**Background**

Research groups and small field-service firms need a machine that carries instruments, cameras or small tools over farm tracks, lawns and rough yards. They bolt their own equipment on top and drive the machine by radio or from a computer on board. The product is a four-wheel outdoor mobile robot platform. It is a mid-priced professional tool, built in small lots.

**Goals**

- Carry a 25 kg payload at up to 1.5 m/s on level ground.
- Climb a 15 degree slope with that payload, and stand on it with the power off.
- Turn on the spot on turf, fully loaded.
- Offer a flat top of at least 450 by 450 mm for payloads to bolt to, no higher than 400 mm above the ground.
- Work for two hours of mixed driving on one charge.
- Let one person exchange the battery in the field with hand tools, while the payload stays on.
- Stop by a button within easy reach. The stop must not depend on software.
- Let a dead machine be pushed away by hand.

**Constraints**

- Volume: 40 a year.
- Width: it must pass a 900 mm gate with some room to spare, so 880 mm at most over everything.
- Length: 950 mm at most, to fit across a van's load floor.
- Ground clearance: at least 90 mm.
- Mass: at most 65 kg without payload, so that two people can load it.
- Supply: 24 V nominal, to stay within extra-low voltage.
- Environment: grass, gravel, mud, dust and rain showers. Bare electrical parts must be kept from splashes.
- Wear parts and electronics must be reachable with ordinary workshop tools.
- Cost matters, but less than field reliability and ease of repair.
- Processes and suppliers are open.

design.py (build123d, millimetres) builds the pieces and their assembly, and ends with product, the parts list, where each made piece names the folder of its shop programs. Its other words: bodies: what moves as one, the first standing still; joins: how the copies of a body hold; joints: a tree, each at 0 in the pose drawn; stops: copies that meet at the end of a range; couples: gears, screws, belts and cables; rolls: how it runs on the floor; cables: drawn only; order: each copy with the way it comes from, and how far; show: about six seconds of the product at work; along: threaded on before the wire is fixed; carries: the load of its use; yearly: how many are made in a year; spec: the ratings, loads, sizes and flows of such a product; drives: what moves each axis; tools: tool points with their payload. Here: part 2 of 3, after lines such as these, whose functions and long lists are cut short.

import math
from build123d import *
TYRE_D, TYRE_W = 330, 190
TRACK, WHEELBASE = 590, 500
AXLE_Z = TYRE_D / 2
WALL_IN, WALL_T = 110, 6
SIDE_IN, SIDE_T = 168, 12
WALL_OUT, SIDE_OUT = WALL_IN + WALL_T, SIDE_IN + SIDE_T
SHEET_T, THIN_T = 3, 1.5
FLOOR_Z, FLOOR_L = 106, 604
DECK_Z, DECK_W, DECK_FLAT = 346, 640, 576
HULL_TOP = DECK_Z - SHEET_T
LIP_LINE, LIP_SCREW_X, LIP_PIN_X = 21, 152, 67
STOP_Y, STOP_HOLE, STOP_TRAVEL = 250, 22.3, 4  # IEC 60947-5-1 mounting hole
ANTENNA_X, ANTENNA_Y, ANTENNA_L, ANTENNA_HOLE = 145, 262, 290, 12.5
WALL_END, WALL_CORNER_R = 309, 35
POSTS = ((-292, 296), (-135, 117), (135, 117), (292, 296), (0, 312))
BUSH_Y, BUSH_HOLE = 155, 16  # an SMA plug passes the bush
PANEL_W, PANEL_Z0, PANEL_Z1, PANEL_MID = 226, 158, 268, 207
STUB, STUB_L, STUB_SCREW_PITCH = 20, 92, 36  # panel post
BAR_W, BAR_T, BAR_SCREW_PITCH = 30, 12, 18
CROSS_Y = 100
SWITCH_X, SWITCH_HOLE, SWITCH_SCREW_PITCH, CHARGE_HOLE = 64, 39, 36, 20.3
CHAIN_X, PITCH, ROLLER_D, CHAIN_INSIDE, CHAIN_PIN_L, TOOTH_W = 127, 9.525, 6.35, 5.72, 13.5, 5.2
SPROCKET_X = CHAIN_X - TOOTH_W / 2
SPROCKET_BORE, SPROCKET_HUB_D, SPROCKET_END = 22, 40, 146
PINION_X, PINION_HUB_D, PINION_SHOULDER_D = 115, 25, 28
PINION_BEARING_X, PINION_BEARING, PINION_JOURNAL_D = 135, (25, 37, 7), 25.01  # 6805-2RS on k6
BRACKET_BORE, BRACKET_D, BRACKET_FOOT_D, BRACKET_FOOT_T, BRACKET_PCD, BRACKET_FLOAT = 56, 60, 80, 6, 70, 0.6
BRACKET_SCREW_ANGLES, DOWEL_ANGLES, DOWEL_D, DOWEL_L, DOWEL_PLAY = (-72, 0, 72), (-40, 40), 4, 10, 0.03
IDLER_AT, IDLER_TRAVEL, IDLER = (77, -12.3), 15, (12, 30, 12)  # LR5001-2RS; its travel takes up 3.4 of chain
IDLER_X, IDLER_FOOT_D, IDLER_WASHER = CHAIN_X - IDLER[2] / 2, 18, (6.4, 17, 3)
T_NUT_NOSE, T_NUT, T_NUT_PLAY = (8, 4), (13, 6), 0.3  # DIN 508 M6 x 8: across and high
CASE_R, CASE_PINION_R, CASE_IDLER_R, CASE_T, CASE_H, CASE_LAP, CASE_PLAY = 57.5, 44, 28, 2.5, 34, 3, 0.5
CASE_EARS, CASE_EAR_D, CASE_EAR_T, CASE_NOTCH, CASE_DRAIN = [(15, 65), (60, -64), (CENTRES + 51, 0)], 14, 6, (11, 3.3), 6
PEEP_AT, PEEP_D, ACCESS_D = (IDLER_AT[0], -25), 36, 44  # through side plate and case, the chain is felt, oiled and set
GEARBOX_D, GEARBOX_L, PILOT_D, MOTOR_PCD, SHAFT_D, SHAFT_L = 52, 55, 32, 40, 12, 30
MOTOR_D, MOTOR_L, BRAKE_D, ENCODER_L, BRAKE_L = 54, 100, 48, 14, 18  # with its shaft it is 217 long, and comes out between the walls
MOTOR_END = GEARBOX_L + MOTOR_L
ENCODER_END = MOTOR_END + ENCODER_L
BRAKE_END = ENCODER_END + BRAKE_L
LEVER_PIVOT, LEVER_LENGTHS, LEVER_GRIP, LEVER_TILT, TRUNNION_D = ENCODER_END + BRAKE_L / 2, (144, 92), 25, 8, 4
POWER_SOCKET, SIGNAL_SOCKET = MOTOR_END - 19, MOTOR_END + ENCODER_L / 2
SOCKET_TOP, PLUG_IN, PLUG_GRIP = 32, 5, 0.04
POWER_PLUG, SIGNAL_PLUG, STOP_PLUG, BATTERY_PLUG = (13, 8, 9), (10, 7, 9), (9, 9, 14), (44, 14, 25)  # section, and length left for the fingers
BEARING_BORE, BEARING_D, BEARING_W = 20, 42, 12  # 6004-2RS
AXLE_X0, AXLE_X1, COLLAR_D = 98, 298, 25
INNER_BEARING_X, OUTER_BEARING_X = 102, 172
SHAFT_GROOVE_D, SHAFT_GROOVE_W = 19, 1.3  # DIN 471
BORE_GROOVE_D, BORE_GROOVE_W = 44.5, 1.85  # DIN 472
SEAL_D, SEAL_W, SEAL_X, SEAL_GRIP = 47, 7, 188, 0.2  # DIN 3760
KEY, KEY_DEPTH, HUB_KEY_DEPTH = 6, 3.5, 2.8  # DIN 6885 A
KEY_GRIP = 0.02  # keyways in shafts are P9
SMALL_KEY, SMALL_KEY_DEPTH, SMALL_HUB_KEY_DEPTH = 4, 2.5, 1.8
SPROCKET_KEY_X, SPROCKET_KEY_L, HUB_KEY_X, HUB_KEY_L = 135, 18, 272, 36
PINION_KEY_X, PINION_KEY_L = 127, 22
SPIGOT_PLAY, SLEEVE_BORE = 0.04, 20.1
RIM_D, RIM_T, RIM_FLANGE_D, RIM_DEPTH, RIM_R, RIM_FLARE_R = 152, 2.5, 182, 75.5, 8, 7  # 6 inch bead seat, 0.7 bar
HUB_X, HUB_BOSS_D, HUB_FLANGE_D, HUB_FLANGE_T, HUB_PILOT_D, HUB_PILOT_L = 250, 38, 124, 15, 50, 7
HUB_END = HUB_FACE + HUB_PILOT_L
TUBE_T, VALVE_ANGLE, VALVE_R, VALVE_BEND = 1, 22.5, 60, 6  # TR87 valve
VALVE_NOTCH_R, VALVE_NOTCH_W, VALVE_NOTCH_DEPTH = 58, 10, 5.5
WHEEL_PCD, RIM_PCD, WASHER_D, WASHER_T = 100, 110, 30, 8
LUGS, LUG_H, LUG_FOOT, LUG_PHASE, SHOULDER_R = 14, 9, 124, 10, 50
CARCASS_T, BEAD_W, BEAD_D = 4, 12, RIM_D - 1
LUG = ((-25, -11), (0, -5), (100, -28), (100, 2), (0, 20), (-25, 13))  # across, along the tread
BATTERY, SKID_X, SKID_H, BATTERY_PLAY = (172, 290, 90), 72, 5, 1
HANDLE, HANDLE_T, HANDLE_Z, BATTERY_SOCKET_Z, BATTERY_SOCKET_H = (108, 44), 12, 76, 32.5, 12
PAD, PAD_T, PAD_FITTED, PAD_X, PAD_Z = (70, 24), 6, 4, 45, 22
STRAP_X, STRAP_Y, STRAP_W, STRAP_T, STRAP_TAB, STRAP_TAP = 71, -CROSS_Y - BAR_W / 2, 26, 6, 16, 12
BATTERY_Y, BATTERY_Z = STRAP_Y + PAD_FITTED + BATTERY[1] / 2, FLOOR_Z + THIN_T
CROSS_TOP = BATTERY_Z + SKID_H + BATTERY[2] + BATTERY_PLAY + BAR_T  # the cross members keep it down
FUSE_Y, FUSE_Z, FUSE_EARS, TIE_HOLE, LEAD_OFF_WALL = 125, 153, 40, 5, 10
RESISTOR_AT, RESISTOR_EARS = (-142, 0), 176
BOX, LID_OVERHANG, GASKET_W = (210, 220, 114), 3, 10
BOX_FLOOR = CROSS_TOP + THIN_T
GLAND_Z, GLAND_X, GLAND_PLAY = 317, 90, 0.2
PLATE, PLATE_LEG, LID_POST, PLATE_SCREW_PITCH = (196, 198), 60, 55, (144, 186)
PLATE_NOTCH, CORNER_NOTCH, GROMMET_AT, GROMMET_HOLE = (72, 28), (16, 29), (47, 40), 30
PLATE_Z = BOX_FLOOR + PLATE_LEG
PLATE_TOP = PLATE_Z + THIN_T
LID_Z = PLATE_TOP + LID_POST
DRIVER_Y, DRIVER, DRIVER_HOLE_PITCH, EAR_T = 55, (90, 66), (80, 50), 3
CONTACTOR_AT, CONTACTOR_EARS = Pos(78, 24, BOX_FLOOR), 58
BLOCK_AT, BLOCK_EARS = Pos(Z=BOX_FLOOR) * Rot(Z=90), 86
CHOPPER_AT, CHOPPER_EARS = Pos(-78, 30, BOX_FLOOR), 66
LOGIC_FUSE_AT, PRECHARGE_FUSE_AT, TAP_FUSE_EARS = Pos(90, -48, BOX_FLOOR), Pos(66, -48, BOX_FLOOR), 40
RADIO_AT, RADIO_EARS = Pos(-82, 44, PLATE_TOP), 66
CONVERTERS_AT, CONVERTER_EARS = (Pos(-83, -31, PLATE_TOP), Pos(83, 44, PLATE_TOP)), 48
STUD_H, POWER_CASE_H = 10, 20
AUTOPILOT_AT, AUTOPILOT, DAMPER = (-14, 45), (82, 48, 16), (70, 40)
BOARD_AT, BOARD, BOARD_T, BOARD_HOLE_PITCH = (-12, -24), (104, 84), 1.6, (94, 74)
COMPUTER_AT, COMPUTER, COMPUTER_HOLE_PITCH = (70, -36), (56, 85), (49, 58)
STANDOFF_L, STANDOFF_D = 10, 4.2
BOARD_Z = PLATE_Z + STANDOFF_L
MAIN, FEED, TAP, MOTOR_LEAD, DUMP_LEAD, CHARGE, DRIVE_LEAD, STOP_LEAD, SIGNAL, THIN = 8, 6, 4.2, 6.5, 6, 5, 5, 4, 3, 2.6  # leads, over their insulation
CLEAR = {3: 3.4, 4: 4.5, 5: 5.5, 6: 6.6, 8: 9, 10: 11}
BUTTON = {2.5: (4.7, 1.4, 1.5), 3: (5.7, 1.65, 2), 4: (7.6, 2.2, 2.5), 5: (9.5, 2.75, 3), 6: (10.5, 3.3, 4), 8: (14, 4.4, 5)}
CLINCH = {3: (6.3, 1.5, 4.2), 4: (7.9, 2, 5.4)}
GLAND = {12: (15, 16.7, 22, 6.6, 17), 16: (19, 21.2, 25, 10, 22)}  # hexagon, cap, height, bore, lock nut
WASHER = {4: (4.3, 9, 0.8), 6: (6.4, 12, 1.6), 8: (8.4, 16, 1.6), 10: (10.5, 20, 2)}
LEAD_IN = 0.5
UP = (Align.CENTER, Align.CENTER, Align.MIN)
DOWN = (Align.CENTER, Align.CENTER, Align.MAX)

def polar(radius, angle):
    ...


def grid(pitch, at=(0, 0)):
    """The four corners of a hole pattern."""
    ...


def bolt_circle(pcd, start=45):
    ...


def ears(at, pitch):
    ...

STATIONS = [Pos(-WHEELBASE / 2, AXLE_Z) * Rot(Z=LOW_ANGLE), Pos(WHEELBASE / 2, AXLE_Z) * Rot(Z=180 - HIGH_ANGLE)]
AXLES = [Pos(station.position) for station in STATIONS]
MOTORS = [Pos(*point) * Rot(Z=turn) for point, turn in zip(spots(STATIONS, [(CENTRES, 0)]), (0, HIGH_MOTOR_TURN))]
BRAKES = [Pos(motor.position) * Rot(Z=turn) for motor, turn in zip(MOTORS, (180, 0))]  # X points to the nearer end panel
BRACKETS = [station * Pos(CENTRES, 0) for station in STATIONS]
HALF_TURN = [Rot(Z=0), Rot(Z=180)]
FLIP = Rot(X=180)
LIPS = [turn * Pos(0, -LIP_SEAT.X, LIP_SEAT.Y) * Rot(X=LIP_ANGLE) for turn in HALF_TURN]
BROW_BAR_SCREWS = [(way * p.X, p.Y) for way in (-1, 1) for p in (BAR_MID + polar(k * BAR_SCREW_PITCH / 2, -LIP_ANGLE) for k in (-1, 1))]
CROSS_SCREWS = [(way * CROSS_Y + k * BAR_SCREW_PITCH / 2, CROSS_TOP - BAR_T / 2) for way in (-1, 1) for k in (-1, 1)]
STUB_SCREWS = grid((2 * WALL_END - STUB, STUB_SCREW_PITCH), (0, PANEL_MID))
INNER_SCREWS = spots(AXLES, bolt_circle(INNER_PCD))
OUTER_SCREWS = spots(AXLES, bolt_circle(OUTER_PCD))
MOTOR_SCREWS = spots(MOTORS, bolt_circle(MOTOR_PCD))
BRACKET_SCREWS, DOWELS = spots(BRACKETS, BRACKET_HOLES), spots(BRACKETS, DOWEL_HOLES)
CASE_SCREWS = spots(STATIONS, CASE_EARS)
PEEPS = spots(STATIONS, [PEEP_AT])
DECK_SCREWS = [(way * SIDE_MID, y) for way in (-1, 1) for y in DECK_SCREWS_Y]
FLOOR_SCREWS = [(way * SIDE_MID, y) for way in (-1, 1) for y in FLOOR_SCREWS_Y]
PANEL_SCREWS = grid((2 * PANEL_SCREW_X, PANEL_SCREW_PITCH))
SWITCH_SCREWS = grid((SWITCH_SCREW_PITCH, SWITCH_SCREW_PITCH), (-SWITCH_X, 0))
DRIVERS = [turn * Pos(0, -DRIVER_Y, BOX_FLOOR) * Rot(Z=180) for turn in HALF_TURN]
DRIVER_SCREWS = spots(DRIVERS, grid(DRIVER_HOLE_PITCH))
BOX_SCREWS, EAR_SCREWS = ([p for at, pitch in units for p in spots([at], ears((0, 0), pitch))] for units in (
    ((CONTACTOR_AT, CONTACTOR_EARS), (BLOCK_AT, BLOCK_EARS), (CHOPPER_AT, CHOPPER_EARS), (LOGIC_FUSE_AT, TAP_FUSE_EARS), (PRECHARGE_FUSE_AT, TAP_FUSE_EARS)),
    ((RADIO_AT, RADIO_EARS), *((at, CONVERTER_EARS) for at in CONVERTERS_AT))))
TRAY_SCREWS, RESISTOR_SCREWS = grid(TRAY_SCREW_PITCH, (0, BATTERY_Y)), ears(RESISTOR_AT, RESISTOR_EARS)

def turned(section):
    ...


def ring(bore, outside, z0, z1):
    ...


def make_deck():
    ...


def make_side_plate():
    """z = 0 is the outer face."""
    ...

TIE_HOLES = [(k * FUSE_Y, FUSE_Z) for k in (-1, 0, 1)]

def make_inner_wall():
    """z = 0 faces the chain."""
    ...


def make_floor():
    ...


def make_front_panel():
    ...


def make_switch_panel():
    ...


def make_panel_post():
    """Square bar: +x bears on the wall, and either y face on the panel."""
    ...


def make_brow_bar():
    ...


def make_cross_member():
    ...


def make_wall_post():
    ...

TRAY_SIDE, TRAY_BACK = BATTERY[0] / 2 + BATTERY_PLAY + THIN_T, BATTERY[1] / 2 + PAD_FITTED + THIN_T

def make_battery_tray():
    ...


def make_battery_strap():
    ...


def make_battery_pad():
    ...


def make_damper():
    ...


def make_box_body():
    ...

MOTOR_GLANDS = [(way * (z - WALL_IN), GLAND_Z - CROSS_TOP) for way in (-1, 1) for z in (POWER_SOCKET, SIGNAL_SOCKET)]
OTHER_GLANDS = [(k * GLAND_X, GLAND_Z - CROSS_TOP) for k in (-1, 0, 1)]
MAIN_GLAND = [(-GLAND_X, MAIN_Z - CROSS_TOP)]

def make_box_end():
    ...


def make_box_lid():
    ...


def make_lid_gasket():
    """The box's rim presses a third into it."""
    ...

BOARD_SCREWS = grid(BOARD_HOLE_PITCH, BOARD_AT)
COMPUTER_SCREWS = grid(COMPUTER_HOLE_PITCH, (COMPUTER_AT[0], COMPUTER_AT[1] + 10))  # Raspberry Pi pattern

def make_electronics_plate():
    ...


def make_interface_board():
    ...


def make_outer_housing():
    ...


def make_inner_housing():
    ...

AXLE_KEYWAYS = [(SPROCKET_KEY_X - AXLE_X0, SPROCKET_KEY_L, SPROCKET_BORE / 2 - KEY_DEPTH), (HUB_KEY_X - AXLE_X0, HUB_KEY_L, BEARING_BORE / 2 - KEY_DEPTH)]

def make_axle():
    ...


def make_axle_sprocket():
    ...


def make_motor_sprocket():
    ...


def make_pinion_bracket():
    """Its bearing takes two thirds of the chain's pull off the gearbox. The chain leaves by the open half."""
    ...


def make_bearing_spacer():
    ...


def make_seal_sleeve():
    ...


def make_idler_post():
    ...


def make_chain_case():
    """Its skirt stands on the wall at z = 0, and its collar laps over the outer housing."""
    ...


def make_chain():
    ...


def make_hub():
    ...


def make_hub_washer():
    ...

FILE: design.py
def rim_half(notch_angle):
    """z = 0 bears on the other half. The valve lies in the notches of both, so that nothing stands in the beads' way."""
    barrel, under = RIM_D / 2, RIM_DEPTH - RIM_T
    with BuildPart(mode=Mode.PRIVATE) as rim:
        with BuildSketch(Plane.XZ) as section:
            Polygon((HUB_PILOT_D / 2, 0), (barrel, 0), (barrel, under), (RIM_FLANGE_D / 2, under), (RIM_FLANGE_D / 2, RIM_DEPTH),
                    (barrel - RIM_T, RIM_DEPTH), (barrel - RIM_T, RIM_T), (HUB_PILOT_D / 2, RIM_T), align=None)
            for corner, radius in (((barrel, 0), RIM_R), ((barrel - RIM_T, RIM_T), RIM_R - RIM_T), ((barrel, under), RIM_FLARE_R - RIM_T), ((barrel - RIM_T, RIM_DEPTH), RIM_FLARE_R)):
                fillet(section.vertices().sort_by_distance(corner)[0], radius)
        revolve(axis=Axis.Z)
        for points, m in ((bolt_circle(WHEEL_PCD, 0), 10), (bolt_circle(RIM_PCD), 6)):
            with Locations(*points):
                Hole(CLEAR[m] / 2)
        with BuildSketch():
            SlotCenterPoint(polar(barrel, notch_angle), polar(VALVE_NOTCH_R, notch_angle), VALVE_NOTCH_W)
        extrude(amount=VALVE_NOTCH_DEPTH, mode=Mode.SUBTRACT)
    return rim.part


def make_inner_rim():
    with BuildPart() as rim:
        add(rim_half(-VALVE_ANGLE))
    return rim.part


def make_outer_rim():
    with BuildPart() as rim:
        add(rim_half(VALVE_ANGLE))
    return rim.part


def bent_valve():
    """It leaves the tube toward the axis, and is bent outboard."""
    with BuildPart(mode=Mode.PRIVATE) as valve:
        with BuildLine(Plane.XZ) as stem:
            Line((RIM_D / 2 + TUBE_T / 2, 0), (VALVE_R + VALVE_BEND, 0))
            JernArc((VALVE_R + VALVE_BEND, 0), (-1, 0), VALVE_BEND, -90)
            Line((VALVE_R, VALVE_BEND), (VALVE_R, 22))
        with BuildSketch(Plane.YZ.offset(RIM_D / 2 + TUBE_T / 2)):
            Circle(3.5)
        sweep(path=stem.line)
        with Locations((VALVE_R, 0)):
            add(turned([(0, 22), (9, 22), (9, 32, 1), (0, 32)]))
    return valve.part


def carcass(tread, side, shoulder, bead, seat=BEAD_D / 2):
    """The body of revolution inside a tread radius, a half width, a shoulder radius, a half width at the rim and the seat's radius."""
    flange = seat + (RIM_FLANGE_D - BEAD_D) / 2
    with BuildPart(mode=Mode.PRIVATE) as body:
        with BuildSketch(Plane.XZ):
            with BuildLine():
                Polyline((tread, side - shoulder), (tread, 0), (seat, 0), (seat, bead - RIM_FLARE_R + 1), (seat + RIM_FLARE_R - 1, bead), (flange, bead))
                RadiusArc((tread, side - shoulder), (tread - shoulder, side), -shoulder)
                TangentArc((tread - shoulder, side), (flange, bead), tangent=(-1, 0))
            make_face()
            mirror(about=Plane.XZ)
        revolve(axis=Axis.Z)
    return body.part


TREAD_R, BEAD_Z = TYRE_D / 2 - LUG_H, RIM_DEPTH - RIM_T
TYRE_INSIDE = (TREAD_R - CARCASS_T, TYRE_W / 2 - 3 - CARCASS_T, SHOULDER_R - LUG_H - CARCASS_T, BEAD_Z - BEAD_W)


def make_tyre():
    """Staggered chevrons, each with one long arm that runs down over a shoulder."""
    with BuildPart() as tyre:
        for hand, start in ((1, 0), (-1, 0.5)):
            with BuildSketch(*[Plane.YZ.rotated((0, 0, (start + k) * 360 / LUGS)).offset(LUG_FOOT) for k in range(LUGS)]):
                Polygon(*[(along, hand * across) for across, along in LUG][::hand], align=None)
            extrude(amount=SHOULDER_R)
        add(carcass(TYRE_D / 2, TYRE_W / 2, SHOULDER_R, BEAD_Z), mode=Mode.INTERSECT)
        add(carcass(TREAD_R, TYRE_W / 2 - 3, SHOULDER_R - LUG_H, BEAD_Z))
        add(carcass(*TYRE_INSIDE), mode=Mode.SUBTRACT)
    return tyre.part


def make_inner_tube():
    with BuildPart() as tube:
        add(carcass(*TYRE_INSIDE, RIM_D / 2))
        add(carcass(*[size - TUBE_T for size in TYRE_INSIDE], RIM_D / 2 + TUBE_T), mode=Mode.SUBTRACT)
        add(bent_valve())
        with Locations(Pos(X=RIM_D / 2) * Rot(Y=90)):
            Hole(3 / 2, 2 * TUBE_T)
    return tube.part


# ---------------------------------------------------------------- gearmotor: z = 0 is its mounting face

def plug_pocket(plug):
    return make_plug((plug[0] - PLUG_GRIP, plug[1] - PLUG_GRIP, plug[2]))


def socket(plug, height):
    """A shrouded socket standing on z = 0, keyed by one cut corner."""
    with BuildPart(mode=Mode.PRIVATE) as shroud:
        Box(plug[0] + 3, plug[1] + 3, height, align=UP)
        with Locations((0, 0, height)):
            add(plug_pocket(plug), mode=Mode.SUBTRACT)
    return shroud.part


def make_plug(size):
    with BuildPart(mode=Mode.PRIVATE) as plug:
        with BuildSketch(Plane.XY.offset(-PLUG_IN)) as section:
            Rectangle(*size[:2])
            chamfer(section.vertices().group_by(Axis.X)[0].sort_by(Axis.Y)[0], size[1] / 3)
        extrude(amount=PLUG_IN + size[2])
    return plug.part


def socket_place(z, height=SOCKET_TOP):
    return Pos(0, height, -z) * Rot(X=-90) * Rot(Z=90)


def make_gearbox():
    with BuildPart() as case:
        add(turned([(15.1, 3), (PILOT_D - SPIGOT_PLAY, 3, LEAD_IN), (PILOT_D - SPIGOT_PLAY, 0), (GEARBOX_D, 0, LEAD_IN), (GEARBOX_D, -GEARBOX_L, LEAD_IN),
                    (12, -GEARBOX_L), (12, 5 - GEARBOX_L), (42, 5 - GEARBOX_L), (42, -18), (15.1, -18)]))
        with Locations(*bolt_circle(MOTOR_PCD)):
            Cylinder(5 / 2, 12, align=DOWN, mode=Mode.SUBTRACT)
    return case.part


def make_gearbox_output():
    """Shaft, carriers and planets of the two stages."""
    shoulder = PINION_X - WALL_IN
    with BuildPart() as output:
        add(turned([(0, -24), (38, -24), (38, -18.5), (15, -18.5), (15, shoulder), (SHAFT_D - 0.02, shoulder), (SHAFT_D - 0.02, SHAFT_L, LEAD_IN), (0, SHAFT_L)]))
        add(ring(0, 38, -40, -36))
        with Locations((0, 0, -24)), PolarLocations(13, 3):
            Cylinder(7.6, GEARBOX_L - 30, align=DOWN)
        with BuildSketch(Plane.YZ.offset(SHAFT_D / 2 - SMALL_KEY_DEPTH)), Locations((0, PINION_KEY_X - WALL_IN)):
            SlotOverall(PINION_KEY_L, SMALL_KEY - KEY_GRIP, rotation=90)
        extrude(amount=SMALL_KEY, mode=Mode.SUBTRACT)
    return output.part


def make_motor():
    """Can, magnets, brush gear and both end shields."""
    with BuildPart() as stator:
        add(turned([(8.06, -GEARBOX_L), (MOTOR_D, -GEARBOX_L, 1), (MOTOR_D, -MOTOR_END, 1), (8.06, -MOTOR_END), (8.06, 8 - MOTOR_END),
                    (38, 8 - MOTOR_END), (38, -8 - GEARBOX_L), (8.06, -8 - GEARBOX_L)]))
        with Locations(socket_place(POWER_SOCKET, SOCKET_TOP - 12)):
            add(socket(POWER_PLUG, 12))
    return stator.part


def make_motor_rotor():
    """Sun pinion, armature, commutator, encoder disc and brake disc on one shaft."""
    with BuildPart() as rotor:
        add(ring(0, 8, 4 - BRAKE_END, -41))
        for d, start, length in ((10, 41, 8), (37, GEARBOX_L + 12, 62), (20, MOTOR_END - 24, 15.5), (30, MOTOR_END + 6, 2), (38, ENCODER_END + 3, 3)):
            add(ring(0, d, -start - length, -start))
    return rotor.part


def make_encoder():
    """Its socket also carries the leads of the brake and of the winding's thermistor."""
    with BuildPart() as encoder:
        add(turned([(12, -MOTOR_END), (BRAKE_D, -MOTOR_END), (BRAKE_D, -ENCODER_END, LEAD_IN), (12, -ENCODER_END), (12, 2 - ENCODER_END),
                    (42, 2 - ENCODER_END), (42, -MOTOR_END - 2), (12, -MOTOR_END - 2)]))
        with Locations(socket_place(SIGNAL_SOCKET, SOCKET_TOP - 10)):
            add(socket(SIGNAL_PLUG, 10))
    return encoder.part


def make_brake():
    with BuildPart() as brake:
        add(turned([(12, -ENCODER_END), (BRAKE_D, -ENCODER_END, LEAD_IN), (BRAKE_D, -BRAKE_END, 1), (0, -BRAKE_END), (0, 2 - BRAKE_END), (12, 2 - BRAKE_END), (12, -ENCODER_END - 6.2),
                    (40, -ENCODER_END - 6.2), (40, -ENCODER_END - 2.8), (12, -ENCODER_END - 2.8)]))
        with Locations(*[Pos(0, way * BRAKE_D / 2, -LEVER_PIVOT) * Rot(X=-90 * way) for way in (-1, 1)]):
            Hole(TRUNNION_D / 2 + 0.05, 3.5)
    return brake.part


def release_lever(length, up):
    """The brake's hand release: a fork on two trunnions, a rod along +x, and a grip that stands up behind the end panel."""
    inside, outside = BRAKE_D + 2, BRAKE_D + 7
    with BuildPart(mode=Mode.PRIVATE) as lever:
        add(ring(inside, outside, -4, 4))
        split(bisect_by=Plane.YZ.offset(-TRUNNION_D), keep=Keep.TOP)
        with Locations(*[Pos(0, way * (BRAKE_D / 2 - 3)) * Rot(X=-90 * way) for way in (-1, 1)]):
            Cylinder(TRUNNION_D / 2, 5, align=UP)
        with Locations(Pos(X=length) * Rot(Y=-90)):
            Cylinder(3, length - inside / 2 - 1, align=UP)
        with Locations(Pos(X=length) * Rot(X=-90 * up)):
            add(turned([(0, -5), (10, -5, 1), (10, LEVER_GRIP, 2), (0, LEVER_GRIP)]))
    return lever.part


def make_long_release_lever():
    return release_lever(LEVER_LENGTHS[0], -1)


def make_short_release_lever():
    return release_lever(LEVER_LENGTHS[1], 1)


# ---------------------------------------------------------------- bought electrics

STOP_CAVITY, STOP_BODY_L = (-14, -6), 42
SWITCH_STUDS, SWITCH_BODY_D, SWITCH_BODY_L, CHARGE_BODY_L, ANTENNA_STUD_L = [(0, 9), (0, -9)], 38, 26, 24, 14
SMA_D, SMA_PITCH, SMA_L, SMA_PLUG_L = 6.35, 0.706, 5, 15  # 1/4-36 UNS


def make_stop_switch():
    low, high = STOP_CAVITY
    with BuildPart() as switch:
        add(turned([(0, -STOP_BODY_L), (21, -STOP_BODY_L, 1), (21, -18), (22, -18), (22, 0), (30, 0), (30, 14, 1.5), (12.1, 14), (12.1, high), (16.1, high), (16.1, low), (0, low)]))
        with Locations(Pos(Z=-STOP_BODY_L) * FLIP):
            add(plug_pocket(STOP_PLUG), mode=Mode.SUBTRACT)
    return switch.part


def make_stop_head():
    low, high = STOP_CAVITY
    with BuildPart() as head:
        with BuildSketch(Plane.XZ):
            with BuildLine():
                Polyline((0, 39), (0, low + STOP_TRAVEL), (8, low + STOP_TRAVEL), (8, high), (6, high), (6, 19), (15.5, 19), (15.5, 11), (18, 11), (19.5, 14), (19.5, 28))
                RadiusArc((19.5, 28), (25, 34), 7)
                Line((25, 34), (25, 36.5))
                TangentArc((0, 39), (25, 36.5), tangent=(1, 0))
            make_face()
        revolve(axis=Axis.Z)
    return head.part


def make_antenna():
    with BuildPart() as antenna:
        add(turned([(0, -ANTENNA_STUD_L), (12, -ANTENNA_STUD_L, LEAD_IN), (12, 0), (18, 0), (18, 8, 1), (16, 8), (15, 60), (12, 110), (8, ANTENNA_L - 12),
                    (9, ANTENNA_L - 12), (9, ANTENNA_L, 2), (0, ANTENNA_L)]))
        add(ring(0, SMA_D, -ANTENNA_STUD_L - SMA_L, -ANTENNA_STUD_L))
    return antenna.part


def make_antenna_plug():
    with BuildPart() as plug:
        add(hexagon(8, 0, 8))
        add(ring(0, 5, 8, SMA_PLUG_L))
        Cylinder(SMA_D / 2, SMA_L + 1, align=UP, mode=Mode.SUBTRACT)
    return plug.part


def make_main_switch():
    with BuildPart() as switch:
        with BuildSketch():
            RectangleRounded(48, 48, 6)
            with Locations(*grid((SWITCH_SCREW_PITCH, SWITCH_SCREW_PITCH))):
                Circle(CLEAR[4] / 2, mode=Mode.SUBTRACT)
        extrude(amount=5)
        Cylinder(SWITCH_BODY_D / 2, SWITCH_BODY_L, align=DOWN)
        with Locations((0, 0, -SWITCH_BODY_L)), Locations(*SWITCH_STUDS):
            Cylinder(4, STUD_H, align=DOWN)
        add(turned([(0, 5), (0, -12), (14.1, -12), (14.1, -7.9), (10.1, -7.9), (10.1, 5)]), mode=Mode.SUBTRACT)
    return switch.part


def make_switch_boot():
    """It is stretched over the switch's back, and covers both studs."""
    bore, end = SWITCH_BODY_D - 0.6, -SWITCH_BODY_L - STUD_H - 4
    with BuildPart() as boot:
        add(turned([(0, end), (bore, end), (bore, -12), (bore + 4, -12), (bore + 4, end - 2, 1.5), (0, end - 2)]))
        with Locations(*SWITCH_STUDS):
            Hole(8.1 / 2)
    return boot.part


def make_switch_knob():
    with BuildPart() as knob:
        add(turned([(0, -12), (14, -12), (14, -8), (10, -8), (10, 5.2), (34, 5.2), (34, 11, 1), (0, 11)]))
        with BuildSketch(Plane.XY.offset(11)):
            SlotOverall(32, 9, rotation=90)
        extrude(amount=13)
    return knob.part


def make_charge_socket():
    with BuildPart() as inlet:
        add(turned([(0, -CHARGE_BODY_L), (18, -CHARGE_BODY_L), (18, -14), (20, -14), (20, 0), (27, 0), (27, 6, 1), (18, 6), (18, -8), (15, -8), (15, 4), (0, 4)]))
        with Locations((0, 0, 4)), PolarLocations(4, 3):
            Hole(1.2, 12)
    return inlet.part


def make_battery():
    """A sealed case on two skids, with its handle and its socket in front."""
    front = Pos(Y=-BATTERY[1] / 2)
    with BuildPart() as battery:
        with Locations((0, 0, SKID_H)):
            Box(*BATTERY, align=UP)
        fillet(battery.edges(), 5)
        with BuildSketch(), GridLocations(2 * SKID_X, 0, 2, 1):
            SlotOverall(BATTERY[1] - 12, 12, rotation=90)
        extrude(amount=SKID_H)
        with BuildSketch(Plane(front * Pos(Z=HANDLE_Z))):
            RectangleRounded(HANDLE[0], 2 * HANDLE[1], HANDLE_T + 4)
            RectangleRounded(HANDLE[0] - 2 * HANDLE_T, 2 * (HANDLE[1] - HANDLE_T), 4, mode=Mode.SUBTRACT)
        extrude(amount=HANDLE_T / 2, both=True)
        with Locations(front * Pos(Z=BATTERY_SOCKET_Z) * Rot(X=90)):
            add(socket(BATTERY_PLUG, BATTERY_SOCKET_H))
    return battery.part


def eared_case(size, pitch):
    """A potted case with a screw ear at each end."""
    with BuildPart(mode=Mode.PRIVATE) as case:
        with BuildSketch():
            SlotCenterToCenter(pitch, 11, rotation=90)
            with Locations(*ears((0, 0), pitch)):
                Circle(CLEAR[4] / 2, mode=Mode.SUBTRACT)
        extrude(amount=EAR_T)
        with BuildSketch():
            RectangleRounded(*size[:2], 2)
        extrude(amount=size[2])
    return case.part


FUSE, FUSE_NECK, TAP_FUSE, RADIO, CONVERTER, RESISTOR = (56, 26, 18), 6, (14, 28, 14), (32, 54, 12), (28, 36, 14), (40, 160, 20)
CONTACTOR, BLOCK, CHOPPER = ((*size, POWER_CASE_H) for size in ((44, 46), (40, 74), (44, 54)))
STUD_D, TAP_FUSE_STUDS, RESISTOR_OUTLET = 9, [(0, 10), (0, -10)], (0, -65)
CONTACTOR_STUDS, CONTACTOR_COIL = [(12, -14), (-12, -14)], (0, 16)
BLOCK_PLUS, BLOCK_MINUS = ([(x, 30 - 12 * k) for k in range(6)] for x in (10, -10))
CHOPPER_STUDS, CHOPPER_OUT = [(14, -20), (14, 10)], (-12, 10)
RADIO_COAX, RADIO_DATA, RADIO_SUPPLY = [(-9, 20), (9, 20)], (9, -18), (-9, -18)
CONVERTER_IN, CONVERTER_OUT = (-7, -10), (7, 10)


def terminals(points, top, d, height=STUD_H):
    with BuildPart(mode=Mode.PRIVATE) as studs:
        with Locations(*[(x, y, top) for x, y in points]):
            Cylinder(d / 2, height, align=UP)
    return studs.part


def make_fuse_holder():
    """Sealed: a lead enters by the neck at each end, and the fuse lies under a snap lid."""
    with BuildPart() as holder:
        add(eared_case(FUSE, FUSE_EARS))
        with Locations(Pos(Z=LEAD_OFF_WALL) * Rot(Y=90)):
            Cylinder(6, FUSE[0] + 2 * FUSE_NECK)
        with BuildSketch(Plane.XY.offset(FUSE[2])):
            RectangleRounded(FUSE[0] - 8, FUSE[1] - 4, 2)
        extrude(amount=2)
    return holder.part


def make_tap_fuse_holder():
    with BuildPart() as holder:
        add(eared_case(TAP_FUSE, TAP_FUSE_EARS))
        add(terminals(TAP_FUSE_STUDS, TAP_FUSE[2], 6))
        with Locations((0, 0, TAP_FUSE[2])):
            Box(4, 11, 6, align=UP)
    return holder.part


def make_contactor():
    with BuildPart() as contactor:
        add(eared_case(CONTACTOR, CONTACTOR_EARS))
        add(terminals(CONTACTOR_STUDS, CONTACTOR[2], STUD_D))
        add(terminals([CONTACTOR_COIL], CONTACTOR[2], 7))
    return contactor.part


def make_distribution_block():
    with BuildPart() as block:
        add(eared_case(BLOCK, BLOCK_EARS))
        add(terminals(BLOCK_PLUS + BLOCK_MINUS, BLOCK[2], STUD_D))
    return block.part


def make_brake_chopper():
    with BuildPart() as chopper:
        add(eared_case(CHOPPER, CHOPPER_EARS))
        add(terminals([*CHOPPER_STUDS, CHOPPER_OUT], CHOPPER[2], STUD_D))
    return chopper.part


def make_dump_resistor():
    with BuildPart() as resistor:
        add(eared_case(RESISTOR, RESISTOR_EARS))
        add(terminals([RESISTOR_OUTLET], RESISTOR[2], 10))
    return resistor.part


def make_radio():
    with BuildPart() as radio:
        add(eared_case(RADIO, RADIO_EARS))
        add(terminals([*RADIO_COAX, RADIO_DATA, RADIO_SUPPLY], RADIO[2], 6.4))
    return radio.part


def make_converter():
    with BuildPart() as converter:
        add(eared_case(CONVERTER, CONVERTER_EARS))
        add(terminals([CONVERTER_IN, CONVERTER_OUT], CONVERTER[2], 7))
    return converter.part


AUTOPILOT_PORTS = {"board": (28, -14), "radio": (-30, 14), "computer": (28, 14)}


def make_autopilot():
    with BuildPart() as autopilot:
        with BuildSketch():
            RectangleRounded(*AUTOPILOT[:2], 8)
        extrude(amount=AUTOPILOT[2] - 3)
        chamfer(autopilot.edges().group_by(Axis.Z)[-1], 1.5)
        with Locations(*[(x, y, AUTOPILOT[2] - 3) for x, y in AUTOPILOT_PORTS.values()]):
            Box(11, 5, 3, align=UP)
    return autopilot.part


COMPUTER_PORTS, COMPUTER_PORT_H = {"supply": (-22, 0), "autopilot": (-22, 26)}, 9


def make_computer():
    with BuildPart() as computer:
        with BuildSketch():
            RectangleRounded(*COMPUTER, 3)
            with Locations(*grid(COMPUTER_HOLE_PITCH, (0, 10))):
                Circle(2.7 / 2, mode=Mode.SUBTRACT)
        extrude(amount=BOARD_T)
        for at, size in (((-23, 11), (6, 46, COMPUTER_PORT_H)), ((2, 12), (22, 22, 8)), ((-18, -33), (14, 18, 15)), ((0, -33), (14, 18, 15)), ((18, -33), (15, 18, 13))):
            with Locations((*at, BOARD_T)):
                Box(*size, align=UP)
    return computer.part


DRIVER_TERMINALS = {"motor 1": (-26, 24), "minus": (-7, 24), "plus": (7, 24), "motor 2": (26, 24), "signal": (22, -24)}
DRIVER_H = 20


def make_driver_sink():
    with BuildPart() as sink:
        with BuildSketch():
            Rectangle(*DRIVER)
            with Locations(*grid(DRIVER_HOLE_PITCH)):
                Circle(CLEAR[3] / 2, mode=Mode.SUBTRACT)
        extrude(amount=EAR_T)
        with GridLocations(DRIVER_HOLE_PITCH[0], 5, 2, 8):
            Box(10, 1.6, DRIVER_H, align=UP)
    return sink.part


def make_driver_board():
    with BuildPart() as driver:
        with Locations((0, 0, EAR_T)):
            Box(68, DRIVER[1] - 2, 3, align=UP)
            for at, size in (((0, DRIVER_TERMINALS["plus"][1]), (66, 12)), (DRIVER_TERMINALS["signal"], (20, 8))):
                with Locations(at):
                    Box(*size, DRIVER_H - EAR_T, align=UP)
            with Locations((-14, 2), (14, 2)):
                Cylinder(8, 21, align=UP)
    return driver.part


def make_plate_grommet():
    bore, hole, flange = 25, GROMMET_HOLE, GROMMET_HOLE + 3
    with BuildPart() as grommet:
        add(turned([(bore, -2, LEAD_IN), (flange, -2, 1), (flange, 0), (hole, 0), (hole, THIN_T), (flange, THIN_T), (flange, THIN_T + 2, 1), (bore, THIN_T + 2, LEAD_IN)]))
    return grommet.part


def make_coax_bush():
    bore, flange = BUSH_HOLE - 4.5, BUSH_HOLE + 3
    with BuildPart() as bush:
        add(turned([(bore, 0, LEAD_IN), (BUSH_HOLE + 0.4, 0, 1), (BUSH_HOLE + 0.4, WALL_T), (flange, WALL_T), (flange, WALL_T + 2, 1), (bore, WALL_T + 2, LEAD_IN)]))
    return bush.part


def make_cable_tie(d):
    """Its slit foot is pushed through the wall below z = 0, and the barb catches behind it."""
    neck, barb, tip = TIE_HOLE - 0.2, TIE_HOLE + 0.8, -WALL_T - 3
    with BuildPart() as tie:
        add(turned([(0, tip), (neck - 1, tip), (barb, -WALL_T - 0.4), (barb, -WALL_T), (neck, -WALL_T), (neck, 0), (12, 0), (12, 1.5), (4, 1.5), (4, LEAD_OFF_WALL), (0, LEAD_OFF_WALL)]))
        Box(2, barb, -tip, align=DOWN, mode=Mode.SUBTRACT)
        with Locations(Pos(Z=LEAD_OFF_WALL) * Rot(Y=90)):
            Cylinder(d / 2 + 1.2, 4.8)
            Hole(d / 2 + 0.05)
    return tie.part


def make_gland(m):
    across, cap, high, bore, _ = GLAND[m]
    with BuildPart() as gland:
        add(turned([(0, -8), (m, -8), (m, 5.5), (cap, 5.5), (cap, high - 6), (cap - 1, high - 5), (0.72 * cap, high), (0, high)]))
        add(hexagon(across, 0, 3.5))
        Hole(bore / 2)
    return gland.part


def make_breather():
    with BuildPart() as breather:
        add(turned([(0, -8), (12, -8), (12, 3), (15, 3), (15, 7, 1), (0, 7)]))
        add(hexagon(16, 0, 3))
        Cylinder(3, 8, align=DOWN, mode=Mode.SUBTRACT)
    return breather.part


# ---------------------------------------------------------------- standard parts

def make_inner_ring(size, shoulder, edge):
    bore, _, width = size
    with BuildPart() as inner:
        add(turned([(bore, 0, edge), (shoulder, 0), (shoulder, width), (bore, width, edge)]))
    return inner.part


def make_outer_ring(size, shoulder, edge):
    _, outside, width = size
    with BuildPart() as outer:
        add(turned([(shoulder + 0.6, 0), (outside, 0, edge), (outside, width, edge), (shoulder + 0.6, width)]))
    return outer.part


def make_t_nut():
    """Its nose stands on z = 0."""
    with BuildPart() as nut:
        Box(T_NUT[0], T_NUT[0], T_NUT[1], align=DOWN)
        Box(T_NUT_NOSE[0] - T_NUT_PLAY, T_NUT[0], T_NUT_NOSE[1], align=UP)
        Hole(6 / 2)
    return nut.part


def make_dowel():
    with BuildPart() as dowel:
        add(turned([(0, 0), (DOWEL_D, 0, 0.4), (DOWEL_D, DOWEL_L, 0.4), (0, DOWEL_L)]))
    return dowel.part


def make_case_plug():
    neck = PEEP_D + 0.6
    with BuildPart() as plug:
        add(turned([(0, 0), (neck - 4, 0), (neck - 4, -4), (neck, -4, 1), (neck, 0), (PEEP_D + 4, 0), (PEEP_D + 4, 2, 1), (0, 2)]))
        with BuildSketch():
            SlotOverall(20, 4)
        extrude(amount=14)
    return plug.part


def make_lip_seal():
    with BuildPart() as seal:
        add(turned([(SEAL_D + SEAL_GRIP, 0, 0.6), (SEAL_D + SEAL_GRIP, SEAL_W, LEAD_IN), (COLLAR_D + 1, SEAL_W), (COLLAR_D - 0.4, 2.5), (COLLAR_D + 2, 1), (COLLAR_D + 6, 1),
                    (COLLAR_D + 6, SEAL_W - 2), (SEAL_D - 4, SEAL_W - 2), (SEAL_D - 4, 0)]))
    return seal.part


def make_circlip(bore, outside, thickness):
    with BuildPart() as clip:
        add(ring(bore, outside, 0, thickness))
        Box(outside, 3, thickness, align=(Align.MIN, Align.CENTER, Align.MIN), mode=Mode.SUBTRACT)
    return clip.part


def make_key(size, length):
    """Its bottom lies on x = 0."""
    with BuildPart() as key:
        with BuildSketch(Plane.YZ):
            SlotOverall(length, size, rotation=90)
        extrude(amount=size)
    return key.part


def shank(m, length):
    return turned([(0, -length), (m, -length, min(0.12 * m, 0.6)), (m, 0), (0, 0)])


def hexagon(across, z0, z1):
    with BuildPart(mode=Mode.PRIVATE) as prism:
        with BuildSketch(Plane.XY.offset(z0)):
            RegularPolygon(across / 2, 6, major_radius=False)
        extrude(amount=z1 - z0)
    return prism.part


def make_button_screw(m, length):
    across, high, key = BUTTON[m]
    with BuildPart() as screw:
        with BuildSketch(Plane.XZ):
            with BuildLine():
                Polyline((0.2 * across + 0.3, high), (0, high), (0, 0), (across / 2, 0), (across / 2, 0.15 * high))
                RadiusArc((across / 2, 0.15 * high), (0.2 * across + 0.3, high), -0.6 * across)
            make_face()
        revolve(axis=Axis.Z)
        add(shank(m, length))
        add(hexagon(key, 0.4 * high, high), mode=Mode.SUBTRACT)
    return screw.part


def make_cap_screw(m, length):
    across, key = {6: (10, 5), 8: (13, 6)}[m]
    with BuildPart() as screw:
        add(turned([(0, 0), (across, 0), (across, m, 0.08 * m), (0, m)]))
        add(shank(m, length))
        add(hexagon(key, 0.45 * m, m), mode=Mode.SUBTRACT)
    return screw.part


def make_wheel_bolt():
    with BuildPart() as bolt:
        add(hexagon(16, 0, 6.4))
        add(shank(10, 20))
    return bolt.part


def make_nut(m, across, height, collar=0):
    with BuildPart() as nut:
        add(hexagon(across, 0, height))
        if collar:
            add(ring(0, across - 0.6, height, height + collar))
        Hole(m / 2)
    return nut.part


def make_washer(bore, outside, thickness):
    with BuildPart() as washer:
        add(ring(bore, outside, 0, thickness))
    return washer.part


def make_clinch_nut(m):
    across, high, neck = CLINCH[m]
    with BuildPart() as nut:
        add(turned([(m, -0.9), (neck, -0.9), (neck, 0), (across, 0), (across, high), (m, high)]))
    return nut.part


def make_standoff(m):
    with BuildPart() as standoff:
        add(ring(m, STANDOFF_D, 0, STANDOFF_L))
    return standoff.part


def make_spacer(length):
    with BuildPart() as leg:
        add(hexagon(7, 0, length))
        add(shank(4, 8))
        with Locations((0, 0, length)):
            Cylinder(4 / 2, 8, align=DOWN, mode=Mode.SUBTRACT)
    return leg.part


# ---------------------------------------------------------------- places

def on_sides(x, points=((0, 0),), turn=Location()):
    """On the side at +x, then on the other."""
    return [side * Location(Plane.YZ.offset(x)) * Pos(*point) * turn for side in HALF_TURN for point in points]


def on_drives(x, frames=STATIONS, turn=Location()):
    """Front left, rear left, rear right, front right."""
    return [side * frame * turn for side in on_sides(x) for frame in frames]


def on_level(z, points, turn=Location()):
    return [Pos(x, y, z) * turn for x, y in points]


def within(frames, z=0, points=((0, 0),), turn=Location()):
    return [frame * place for frame in frames for place in on_level(z, points, turn)]


PANELS = [turn * Pos(0, -WALL_END, PANEL_MID) * Rot(X=90) for turn in HALF_TURN]
BOX_ENDS = [turn * Pos(0, THIN_T - BOX[1] / 2, CROSS_TOP) * Rot(X=90) for turn in HALF_TURN]
GEARMOTORS = on_drives(WALL_IN, MOTORS)
LEVERS = on_drives(WALL_IN - LEVER_PIVOT, BRAKES)
IDLERS = [station * Pos(*IDLER_AT) for station in STATIONS]
RIMS = on_drives(TRACK / 2)
TYRES = [Location(Plane.YZ) * Pos(rim.position.Y, AXLE_Z, rim.position.X) * Rot(Z=LUG_PHASE) for rim in RIMS]
MAIN_SWITCH, CHARGE_SOCKET = (PANELS[1] * Pos(x, 0, SHEET_T) for x in (-SWITCH_X, SWITCH_X))
ANTENNAS = [(-ANTENNA_X, ANTENNA_Y), (ANTENNA_X, ANTENNA_Y)]
STOP_PLUG_AT = Pos(0, STOP_Y, DECK_Z - STOP_BODY_L) * FLIP
BATTERY_PLUG_AT = Pos(0, STRAP_Y + PAD_FITTED - BATTERY_SOCKET_H, BATTERY_Z + BATTERY_SOCKET_Z) * Rot(X=90)
STRAP_AT = Pos(STRAP_X, STRAP_Y, FLOOR_Z) * Rot(X=90)
PADS = [*on_level(FLOOR_Z + PAD_Z, [(way * PAD_X, BATTERY_Y + TRAY_BACK - THIN_T) for way in (-1, 1)], Rot(X=90)), STRAP_AT * Pos(0, BATTERY[2] / 2 + SKID_H, -PAD_T) * Rot(Z=90)]

FUSES = [side * Pos(way * FUSE_Y, FUSE_Z) * FLIP for side, way in zip(on_sides(WALL_IN), (-1, 1))]  # both are reached with the front panel off
# Front end: the resistor's lead and two breathers. Rear end: two coaxial leads and the stop lead.
GLANDS = within(BOX_ENDS[:1], THIN_T, MOTOR_GLANDS + OTHER_GLANDS[:1]) + within(BOX_ENDS[1:], THIN_T, MOTOR_GLANDS + OTHER_GLANDS)
BREATHERS = within(BOX_ENDS[:1], THIN_T, OTHER_GLANDS[1:])

if __name__ == "__main__":
    side_plate, inner_wall, wall_post, panel_post = make_side_plate(), make_inner_wall(), make_wall_post(), make_panel_post()
    brow_bar, cross_member, box_end, battery_pad = make_brow_bar(), make_cross_member(), make_box_end(), make_battery_pad()
    outer_housing, inner_housing, axle = make_outer_housing(), make_inner_housing(), make_axle()
    axle_sprocket, motor_sprocket, pinion_bracket, chain = make_axle_sprocket(), make_motor_sprocket(), make_pinion_bracket(), make_chain()
    idler_post, t_nut, dowel, chain_case, case_plug = make_idler_post(), make_t_nut(), make_dowel(), make_chain_case(), make_case_plug()
    bearing_spacer, seal_sleeve, hub, hub_washer = make_bearing_spacer(), make_seal_sleeve(), make_hub(), make_hub_washer()
    inner_rim, outer_rim, inner_tube, tyre = make_inner_rim(), make_outer_rim(), make_inner_tube(), make_tyre()
    gearbox, gearbox_output, motor, rotor, brake, encoder = make_gearbox(), make_gearbox_output(), make_motor(), make_motor_rotor(), make_brake(), make_encoder()
    long_lever, short_lever, lip_seal = make_long_release_lever(), make_short_release_lever(), make_lip_seal()
    (bearing_inner, bearing_outer), (pinion_inner, pinion_outer), (idler_inner, idler) = (
        (make_inner_ring(*sizes), make_outer_ring(*sizes)) for sizes in (((BEARING_BORE, BEARING_D, BEARING_W), 27, 0.6), (PINION_BEARING, 28.8, 0.3), (IDLER, IDLER_FOOT_D, 0.3)))
    shaft_clip, bore_clip = make_circlip(SHAFT_GROOVE_D, 24.2, 1.2), make_circlip(36.3, BORE_GROOVE_D, 1.75)
    sprocket_key, hub_key, pinion_key = make_key(KEY, SPROCKET_KEY_L), make_key(KEY, HUB_KEY_L), make_key(SMALL_KEY, PINION_KEY_L)
    antenna, converter, driver_sink, driver_board = make_antenna(), make_converter(), make_driver_sink(), make_driver_board()
    fuse_holder, tap_fuse_holder, breather, coax_bush = make_fuse_holder(), make_tap_fuse_holder(), make_breather(), make_coax_bush()
    power_plug, signal_plug, antenna_plug = make_plug(POWER_PLUG), make_plug(SIGNAL_PLUG), make_antenna_plug()
    plate_leg, lid_post, main_tie, charge_tie = make_spacer(PLATE_LEG), make_spacer(LID_POST), make_cable_tie(MAIN), make_cable_tie(CHARGE)
    gland, gland_nut = {m: make_gland(m) for m in GLAND}, {m: make_nut(m, GLAND[m][-1], 5) for m in GLAND}
    button = {size: make_button_screw(*size) for size in ((2.5, 6), (3, 6), (3, 8), (4, 8), (4, 12), (5, 16), (5, 20), (5, 25), (6, 16), (6, 20), (8, 16))}
    cap = {size: make_cap_screw(*size) for size in ((6, 16), (6, 30), (8, 25))}
    washer, clinch, standoff = {m: make_washer(*WASHER[m]) for m in WASHER}, {m: make_clinch_nut(m) for m in CLINCH}, {m: make_standoff(m) for m in (2.5, 3)}
    wheel_bolt, idler_washer, lock_nut, antenna_nut = make_wheel_bolt(), make_washer(*IDLER_WASHER), make_nut(6, 10, 5.2, 1.8), make_nut(12, 18, 6)
    lip_screws, lip_pins = ([(-x, 0), (x, 0)] for x in (LIP_SCREW_X, LIP_PIN_X))

    assembly = Compound(children=[
        Pos(Z=HULL_TOP) * make_deck(),  # Deck-1
        Pos(Z=FLOOR_Z - SHEET_T) * make_floor(),  # Floor-1
        *[at * side_plate for at in on_sides(SIDE_OUT)],  # Side plate
        *[at * inner_wall for at in on_sides(WALL_OUT)],  # Inner wall
        *[at * wall_post for at in on_sides(WALL_OUT, POSTS)],  # Wall post
        *[at * brow_bar for at in within(LIPS, -SHEET_T - BAR_T / 2)],  # Brow bar
        *[turn * Pos(0, CROSS_Y, CROSS_TOP - BAR_T / 2) * cross_member for turn in HALF_TURN],  # Cross member
        *[side * Pos(WALL_IN - STUB / 2, way * (WALL_END - STUB / 2), PANEL_MID) * panel_post for side in HALF_TURN for way in (-1, 1)],  # Panel post
        PANELS[0] * make_front_panel(),  # Front panel-1
        PANELS[1] * make_switch_panel(),  # Switch panel-1

        *[at * inner_housing for at in on_drives(WALL_IN, AXLES)],  # Inner housing
        *[at * outer_housing for at in on_drives(SIDE_IN, AXLES)],  # Outer housing
        *[at * bearing_inner for x in (INNER_BEARING_X, OUTER_BEARING_X) for at in on_drives(x)],  # Bearing inner ring
        *[at * bearing_outer for x in (INNER_BEARING_X, OUTER_BEARING_X) for at in on_drives(x)],  # Bearing outer ring
        *[at * shaft_clip for at in on_drives(INNER_BEARING_X - 1.2)],  # Shaft circlip
        *[at * bore_clip for at in on_drives(OUTER_BEARING_X + BEARING_W)],  # Bore circlip
        *[at * lip_seal for at in on_drives(SEAL_X)],  # Lip seal
        *[at * axle for at in on_drives(AXLE_X0)],  # Axle
        *[at * sprocket_key for at in on_drives(SPROCKET_KEY_X, turn=Pos(X=AXLE_KEYWAYS[0][2]))],  # Sprocket key
        *[at * axle_sprocket for at in on_drives(SPROCKET_X)],  # Axle sprocket
        *[at * bearing_spacer for at in on_drives(SPROCKET_END)],  # Bearing spacer
        *[at * seal_sleeve for at in on_drives(OUTER_BEARING_X + BEARING_W)],  # Seal sleeve
        *[at * hub_key for at in on_drives(HUB_KEY_X, turn=Pos(X=AXLE_KEYWAYS[1][2]))],  # Hub key
        *[at * hub for at in on_drives(HUB_X)],  # Hub
        *[at * hub_washer for at in on_drives(HUB_END)],  # Hub washer
        *[at * FLIP * inner_rim for at in RIMS],  # Inner rim
        *[at * outer_rim for at in RIMS],  # Outer rim
        *[at * tyre for at in TYRES],  # Tyre
        *[at * Rot(Z=VALVE_ANGLE) * inner_tube for at in RIMS],  # Inner tube

        *[at * gearbox for at in GEARMOTORS],  # Gearbox
        *[at * gearbox_output for at in on_drives(WALL_IN, BRACKETS)],  # Gearbox output
        *[at * motor for at in GEARMOTORS],  # Motor
        *[at * rotor for at in GEARMOTORS],  # Motor rotor
        *[at * encoder for at in GEARMOTORS],  # Encoder
        *[at * brake for at in on_drives(WALL_IN, BRAKES)],  # Brake
        *[at * long_lever for at in LEVERS[::2]],  # Long release lever
        *[at * short_lever for at in LEVERS[1::2]],  # Short release lever
        *[at * pinion_key for at in on_drives(PINION_KEY_X, BRACKETS, Pos(X=SHAFT_D / 2 - SMALL_KEY_DEPTH))],  # Gearbox key
        *[at * motor_sprocket for at in on_drives(PINION_X, BRACKETS)],  # Motor sprocket
        *[at * pinion_inner for at in on_drives(PINION_BEARING_X, BRACKETS)],  # Pinion bearing inner ring
        *[at * pinion_outer for at in on_drives(PINION_BEARING_X, BRACKETS)],  # Pinion bearing outer ring
        *[at * pinion_bracket for at in on_drives(WALL_OUT, BRACKETS)],  # Pinion bracket
        *[at * dowel for at in on_sides(WALL_OUT - DOWEL_L / 2, DOWELS)],  # Bracket dowel
        *[at * chain for at in on_drives(CHAIN_X)],  # Chain
        *[at * t_nut for at in on_drives(WALL_IN, IDLERS)],  # Idler nut
        *[at * idler_post for at in on_drives(WALL_OUT, IDLERS)],  # Idler post
        *[at * idler_inner for at in on_drives(IDLER_X, IDLERS)],  # Idler inner ring
        *[at * idler for at in on_drives(IDLER_X, IDLERS)],  # Idler
        *[at * chain_case for at in on_drives(WALL_OUT)],  # Chain case
        *[at * case_plug for at in on_sides(WALL_OUT + CASE_H, PEEPS)],  # Case plug

        Pos(0, BATTERY_Y, FLOOR_Z) * make_battery_tray(),  # Battery tray-1
        *[at * battery_pad for at in PADS],  # Battery pad
        Pos(0, BATTERY_Y, BATTERY_Z) * make_battery(),  # Battery-1
        STRAP_AT * make_battery_strap(),  # Battery strap-1
        FUSES[0] * fuse_holder,  # Main fuse-1
        FUSES[1] * fuse_holder,  # Charge fuse-1
        *[at * main_tie for at in on_sides(WALL_IN, TIE_HOLES[1:], FLIP)[:2]],  # Main lead tie
        *[at * charge_tie for at in on_sides(WALL_IN, TIE_HOLES[:2], FLIP)[2:]],  # Charge lead tie
        Pos(*RESISTOR_AT, FLOOR_Z) * make_dump_resistor(),  # Dump resistor-1

        Pos(Z=CROSS_TOP) * make_box_body(),  # Box body-1
        *[at * box_end for at in BOX_ENDS],  # Box end
        Pos(Z=LID_Z) * make_box_lid(),  # Box lid-1
        Pos(Z=LID_Z - PAD_T) * make_lid_gasket(),  # Lid gasket-1
        *[at * gland[12] for at in GLANDS],  # Gland
        *[at * breather for at in BREATHERS],  # Breather
        *[at * gland_nut[12] for at in within(GLANDS + BREATHERS, -THIN_T, turn=FLIP)],  # Gland nut
        *[at * gland[16] for at in within(BOX_ENDS, THIN_T, MAIN_GLAND)],  # Main gland
        *[at * gland_nut[16] for at in within(BOX_ENDS, 0, MAIN_GLAND, FLIP)],  # Main gland nut
        *[at * driver_sink for at in DRIVERS],  # Driver heat sink
        *[at * driver_board for at in DRIVERS],  # Motor driver
        CONTACTOR_AT * make_contactor(),  # Contactor-1
        BLOCK_AT * make_distribution_block(),  # Distribution block-1
        CHOPPER_AT * make_brake_chopper(),  # Brake chopper-1
        LOGIC_FUSE_AT * tap_fuse_holder,  # Logic fuse-1
        PRECHARGE_FUSE_AT * tap_fuse_holder,  # Precharge fuse-1
        *[at * plate_leg for at in on_level(BOX_FLOOR, grid(PLATE_SCREW_PITCH))],  # Plate leg
        *[at * lid_post for at in on_level(PLATE_TOP, grid(PLATE_SCREW_PITCH))],  # Lid post
        Pos(Z=PLATE_Z) * make_electronics_plate(),  # Electronics plate-1
        Pos(*GROMMET_AT, PLATE_Z) * make_plate_grommet(),  # Plate grommet-1
        Pos(*BOARD_AT, BOARD_Z) * make_interface_board(),  # Interface board-1
        Pos(*COMPUTER_AT, BOARD_Z) * make_computer(),  # Computer-1
        Pos(*AUTOPILOT_AT, PLATE_TOP) * make_damper(),  # Damper-1
        Pos(*AUTOPILOT_AT, PLATE_TOP + PAD_T) * make_autopilot(),  # Autopilot-1
        RADIO_AT * make_radio(),  # Radio-1
        CONVERTERS_AT[0] * converter,  # Converter 12 V-1
        CONVERTERS_AT[1] * converter,  # Converter 5 V-1

        Pos(0, STOP_Y, DECK_Z) * make_stop_switch(),  # Stop switch-1
        Pos(0, STOP_Y, DECK_Z) * make_stop_head(),  # Stop button-1
        Pos(0, STOP_Y, HULL_TOP) * FLIP * make_nut(22, 27, 6),  # Stop switch nut-1
        STOP_PLUG_AT * make_plug(STOP_PLUG),  # Stop plug-1
        *[at * antenna for at in on_level(DECK_Z, ANTENNAS)],  # Antenna
        *[at * antenna_nut for at in on_level(HULL_TOP, ANTENNAS, FLIP)],  # Antenna nut
        *[at * antenna_plug for at in on_level(DECK_Z - ANTENNA_STUD_L, ANTENNAS, FLIP)],  # Antenna plug
        MAIN_SWITCH * make_main_switch(),  # Main switch-1
        MAIN_SWITCH * make_switch_knob(),  # Switch knob-1
        MAIN_SWITCH * make_switch_boot(),  # Switch boot-1
        CHARGE_SOCKET * make_charge_socket(),  # Charge socket-1
        CHARGE_SOCKET * Pos(Z=-SHEET_T) * FLIP * make_nut(20, 24, 4),  # Charge socket nut-1
        BATTERY_PLUG_AT * make_plug(BATTERY_PLUG),  # Battery plug-1
        *[at * socket_place(POWER_SOCKET) * power_plug for at in GEARMOTORS],  # Motor plug
        *[at * socket_place(SIGNAL_SOCKET) * signal_plug for at in GEARMOTORS],  # Signal plug
        *[at * coax_bush for at in on_sides(WALL_IN, [(-BUSH_Y, GLAND_Z), (BUSH_Y, GLAND_Z)])[1:]],  # Coax bush

        *[at * washer[6] for at in on_level(DECK_Z, DECK_SCREWS)],  # Deck washer
        *[at * button[6, 16] for at in on_level(DECK_Z + WASHER[6][2], DECK_SCREWS)],  # Deck screw
        *[at * washer[8] for at in within(LIPS, 0, lip_screws)],  # Brow washer
        *[at * button[8, 16] for at in within(LIPS, WASHER[8][2], lip_screws)],  # Brow screw
        *[at * button[3, 8] for at in within(LIPS, 0, lip_pins)],  # Small brow screw
        *[at * button[5, 16] for at in on_level(FLOOR_Z - SHEET_T, FLOOR_SCREWS, FLIP)],  # Floor screw
        *[at * button[6, 16] for at in on_sides(WALL_IN, POSTS, FLIP)],  # Inner post screw
        *[at * button[6, 20] for at in on_sides(SIDE_OUT, POSTS)],  # Outer post screw
        *[at * button[5, 25] for at in on_sides(SIDE_OUT, BROW_BAR_SCREWS)],  # Brow bar screw
        *[at * button[5, 16] for at in on_sides(WALL_OUT, CROSS_SCREWS)],  # Cross member screw
        *[at * button[5, 16] for at in on_sides(WALL_OUT, STUB_SCREWS)],  # Panel post screw
        *[at * button[6, 16] for at in within(PANELS, SHEET_T, PANEL_SCREWS)],  # Panel screw
        *[at * button[5, 16] for at in on_sides(WALL_OUT, INNER_SCREWS)],  # Inner housing screw
        *[at * button[5, 20] for at in on_sides(SIDE_OUT, OUTER_SCREWS)],  # Outer housing screw
        *[at * button[5, 16] for at in on_sides(WALL_OUT, MOTOR_SCREWS)],  # Gearbox screw
        *[at * button[4, 12] for at in on_sides(WALL_OUT + BRACKET_FOOT_T, BRACKET_SCREWS)],  # Bracket screw
        *[at * idler_washer for at in on_drives(IDLER_X + IDLER[2], IDLERS)],  # Idler washer
        *[at * cap[6, 30] for at in on_drives(IDLER_X + IDLER[2] + IDLER_WASHER[2], IDLERS)],  # Idler screw
        *[at * washer[4] for at in on_sides(WALL_OUT + CASE_EAR_T, CASE_SCREWS)],  # Case washer
        *[at * button[4, 12] for at in on_sides(WALL_OUT + CASE_EAR_T + WASHER[4][2], CASE_SCREWS)],  # Case screw
        *[at * cap[8, 25] for at in on_drives(HUB_END + WASHER_T)],  # Hub screw
        *[at * cap[6, 16] for at in within(RIMS, RIM_T, bolt_circle(RIM_PCD))],  # Rim screw
        *[at * lock_nut for at in within(RIMS, -RIM_T, bolt_circle(RIM_PCD), FLIP)],  # Rim nut
        *[at * washer[10] for at in within(RIMS, RIM_T, bolt_circle(WHEEL_PCD, 0))],  # Wheel washer
        *[at * wheel_bolt for at in within(RIMS, RIM_T + WASHER[10][2], bolt_circle(WHEEL_PCD, 0))],  # Wheel bolt
        *[at * clinch[4] for at in on_level(FLOOR_Z - SHEET_T, TRAY_SCREWS + RESISTOR_SCREWS, FLIP)],  # Floor nut
        *[at * button[4, 8] for at in on_level(FLOOR_Z + THIN_T, TRAY_SCREWS)],  # Tray screw
        *[at * button[4, 8] for at in on_level(FLOOR_Z + EAR_T, RESISTOR_SCREWS)],  # Resistor screw
        Pos(STRAP_X, STRAP_Y - STRAP_T, CROSS_TOP - BAR_T / 2) * Rot(X=90) * button[5, 16],  # Strap screw-1
        *[at * button[4, 8] for at in within(FUSES, EAR_T, ears((0, 0), FUSE_EARS))],  # Fuse screw
        *[at * clinch[4] for at in on_level(CROSS_TOP, BOX_SCREWS, FLIP)],  # Box nut
        *[at * button[4, 8] for at in on_level(BOX_FLOOR + EAR_T, BOX_SCREWS)],  # Box screw
        *[at * washer[4] for at in on_level(LID_Z + THIN_T, grid(PLATE_SCREW_PITCH))],  # Lid washer
        *[at * button[4, 8] for at in on_level(LID_Z + THIN_T + WASHER[4][2], grid(PLATE_SCREW_PITCH))],  # Lid screw
        *[at * clinch[4] for at in on_level(PLATE_Z, EAR_SCREWS, FLIP)],  # Plate nut
        *[at * button[4, 8] for at in on_level(PLATE_TOP + EAR_T, EAR_SCREWS)],  # Unit screw
        *[at * standoff[3] for at in on_level(PLATE_Z, BOARD_SCREWS)],  # Board standoff
        *[at * button[3, 6] for at in on_level(BOARD_Z + BOARD_T, BOARD_SCREWS)],  # Board screw
        *[at * standoff[2.5] for at in on_level(PLATE_Z, COMPUTER_SCREWS)],  # Computer standoff
        *[at * button[2.5, 6] for at in on_level(BOARD_Z + BOARD_T, COMPUTER_SCREWS)],  # Computer screw
        *[at * clinch[3] for at in on_level(CROSS_TOP, DRIVER_SCREWS, FLIP)],  # Driver nut
        *[at * button[3, 8] for at in on_level(BOX_FLOOR + EAR_T, DRIVER_SCREWS)],  # Driver screw
        *[at * clinch[4] for at in within(PANELS[1:], 0, SWITCH_SCREWS, FLIP)],  # Switch nut
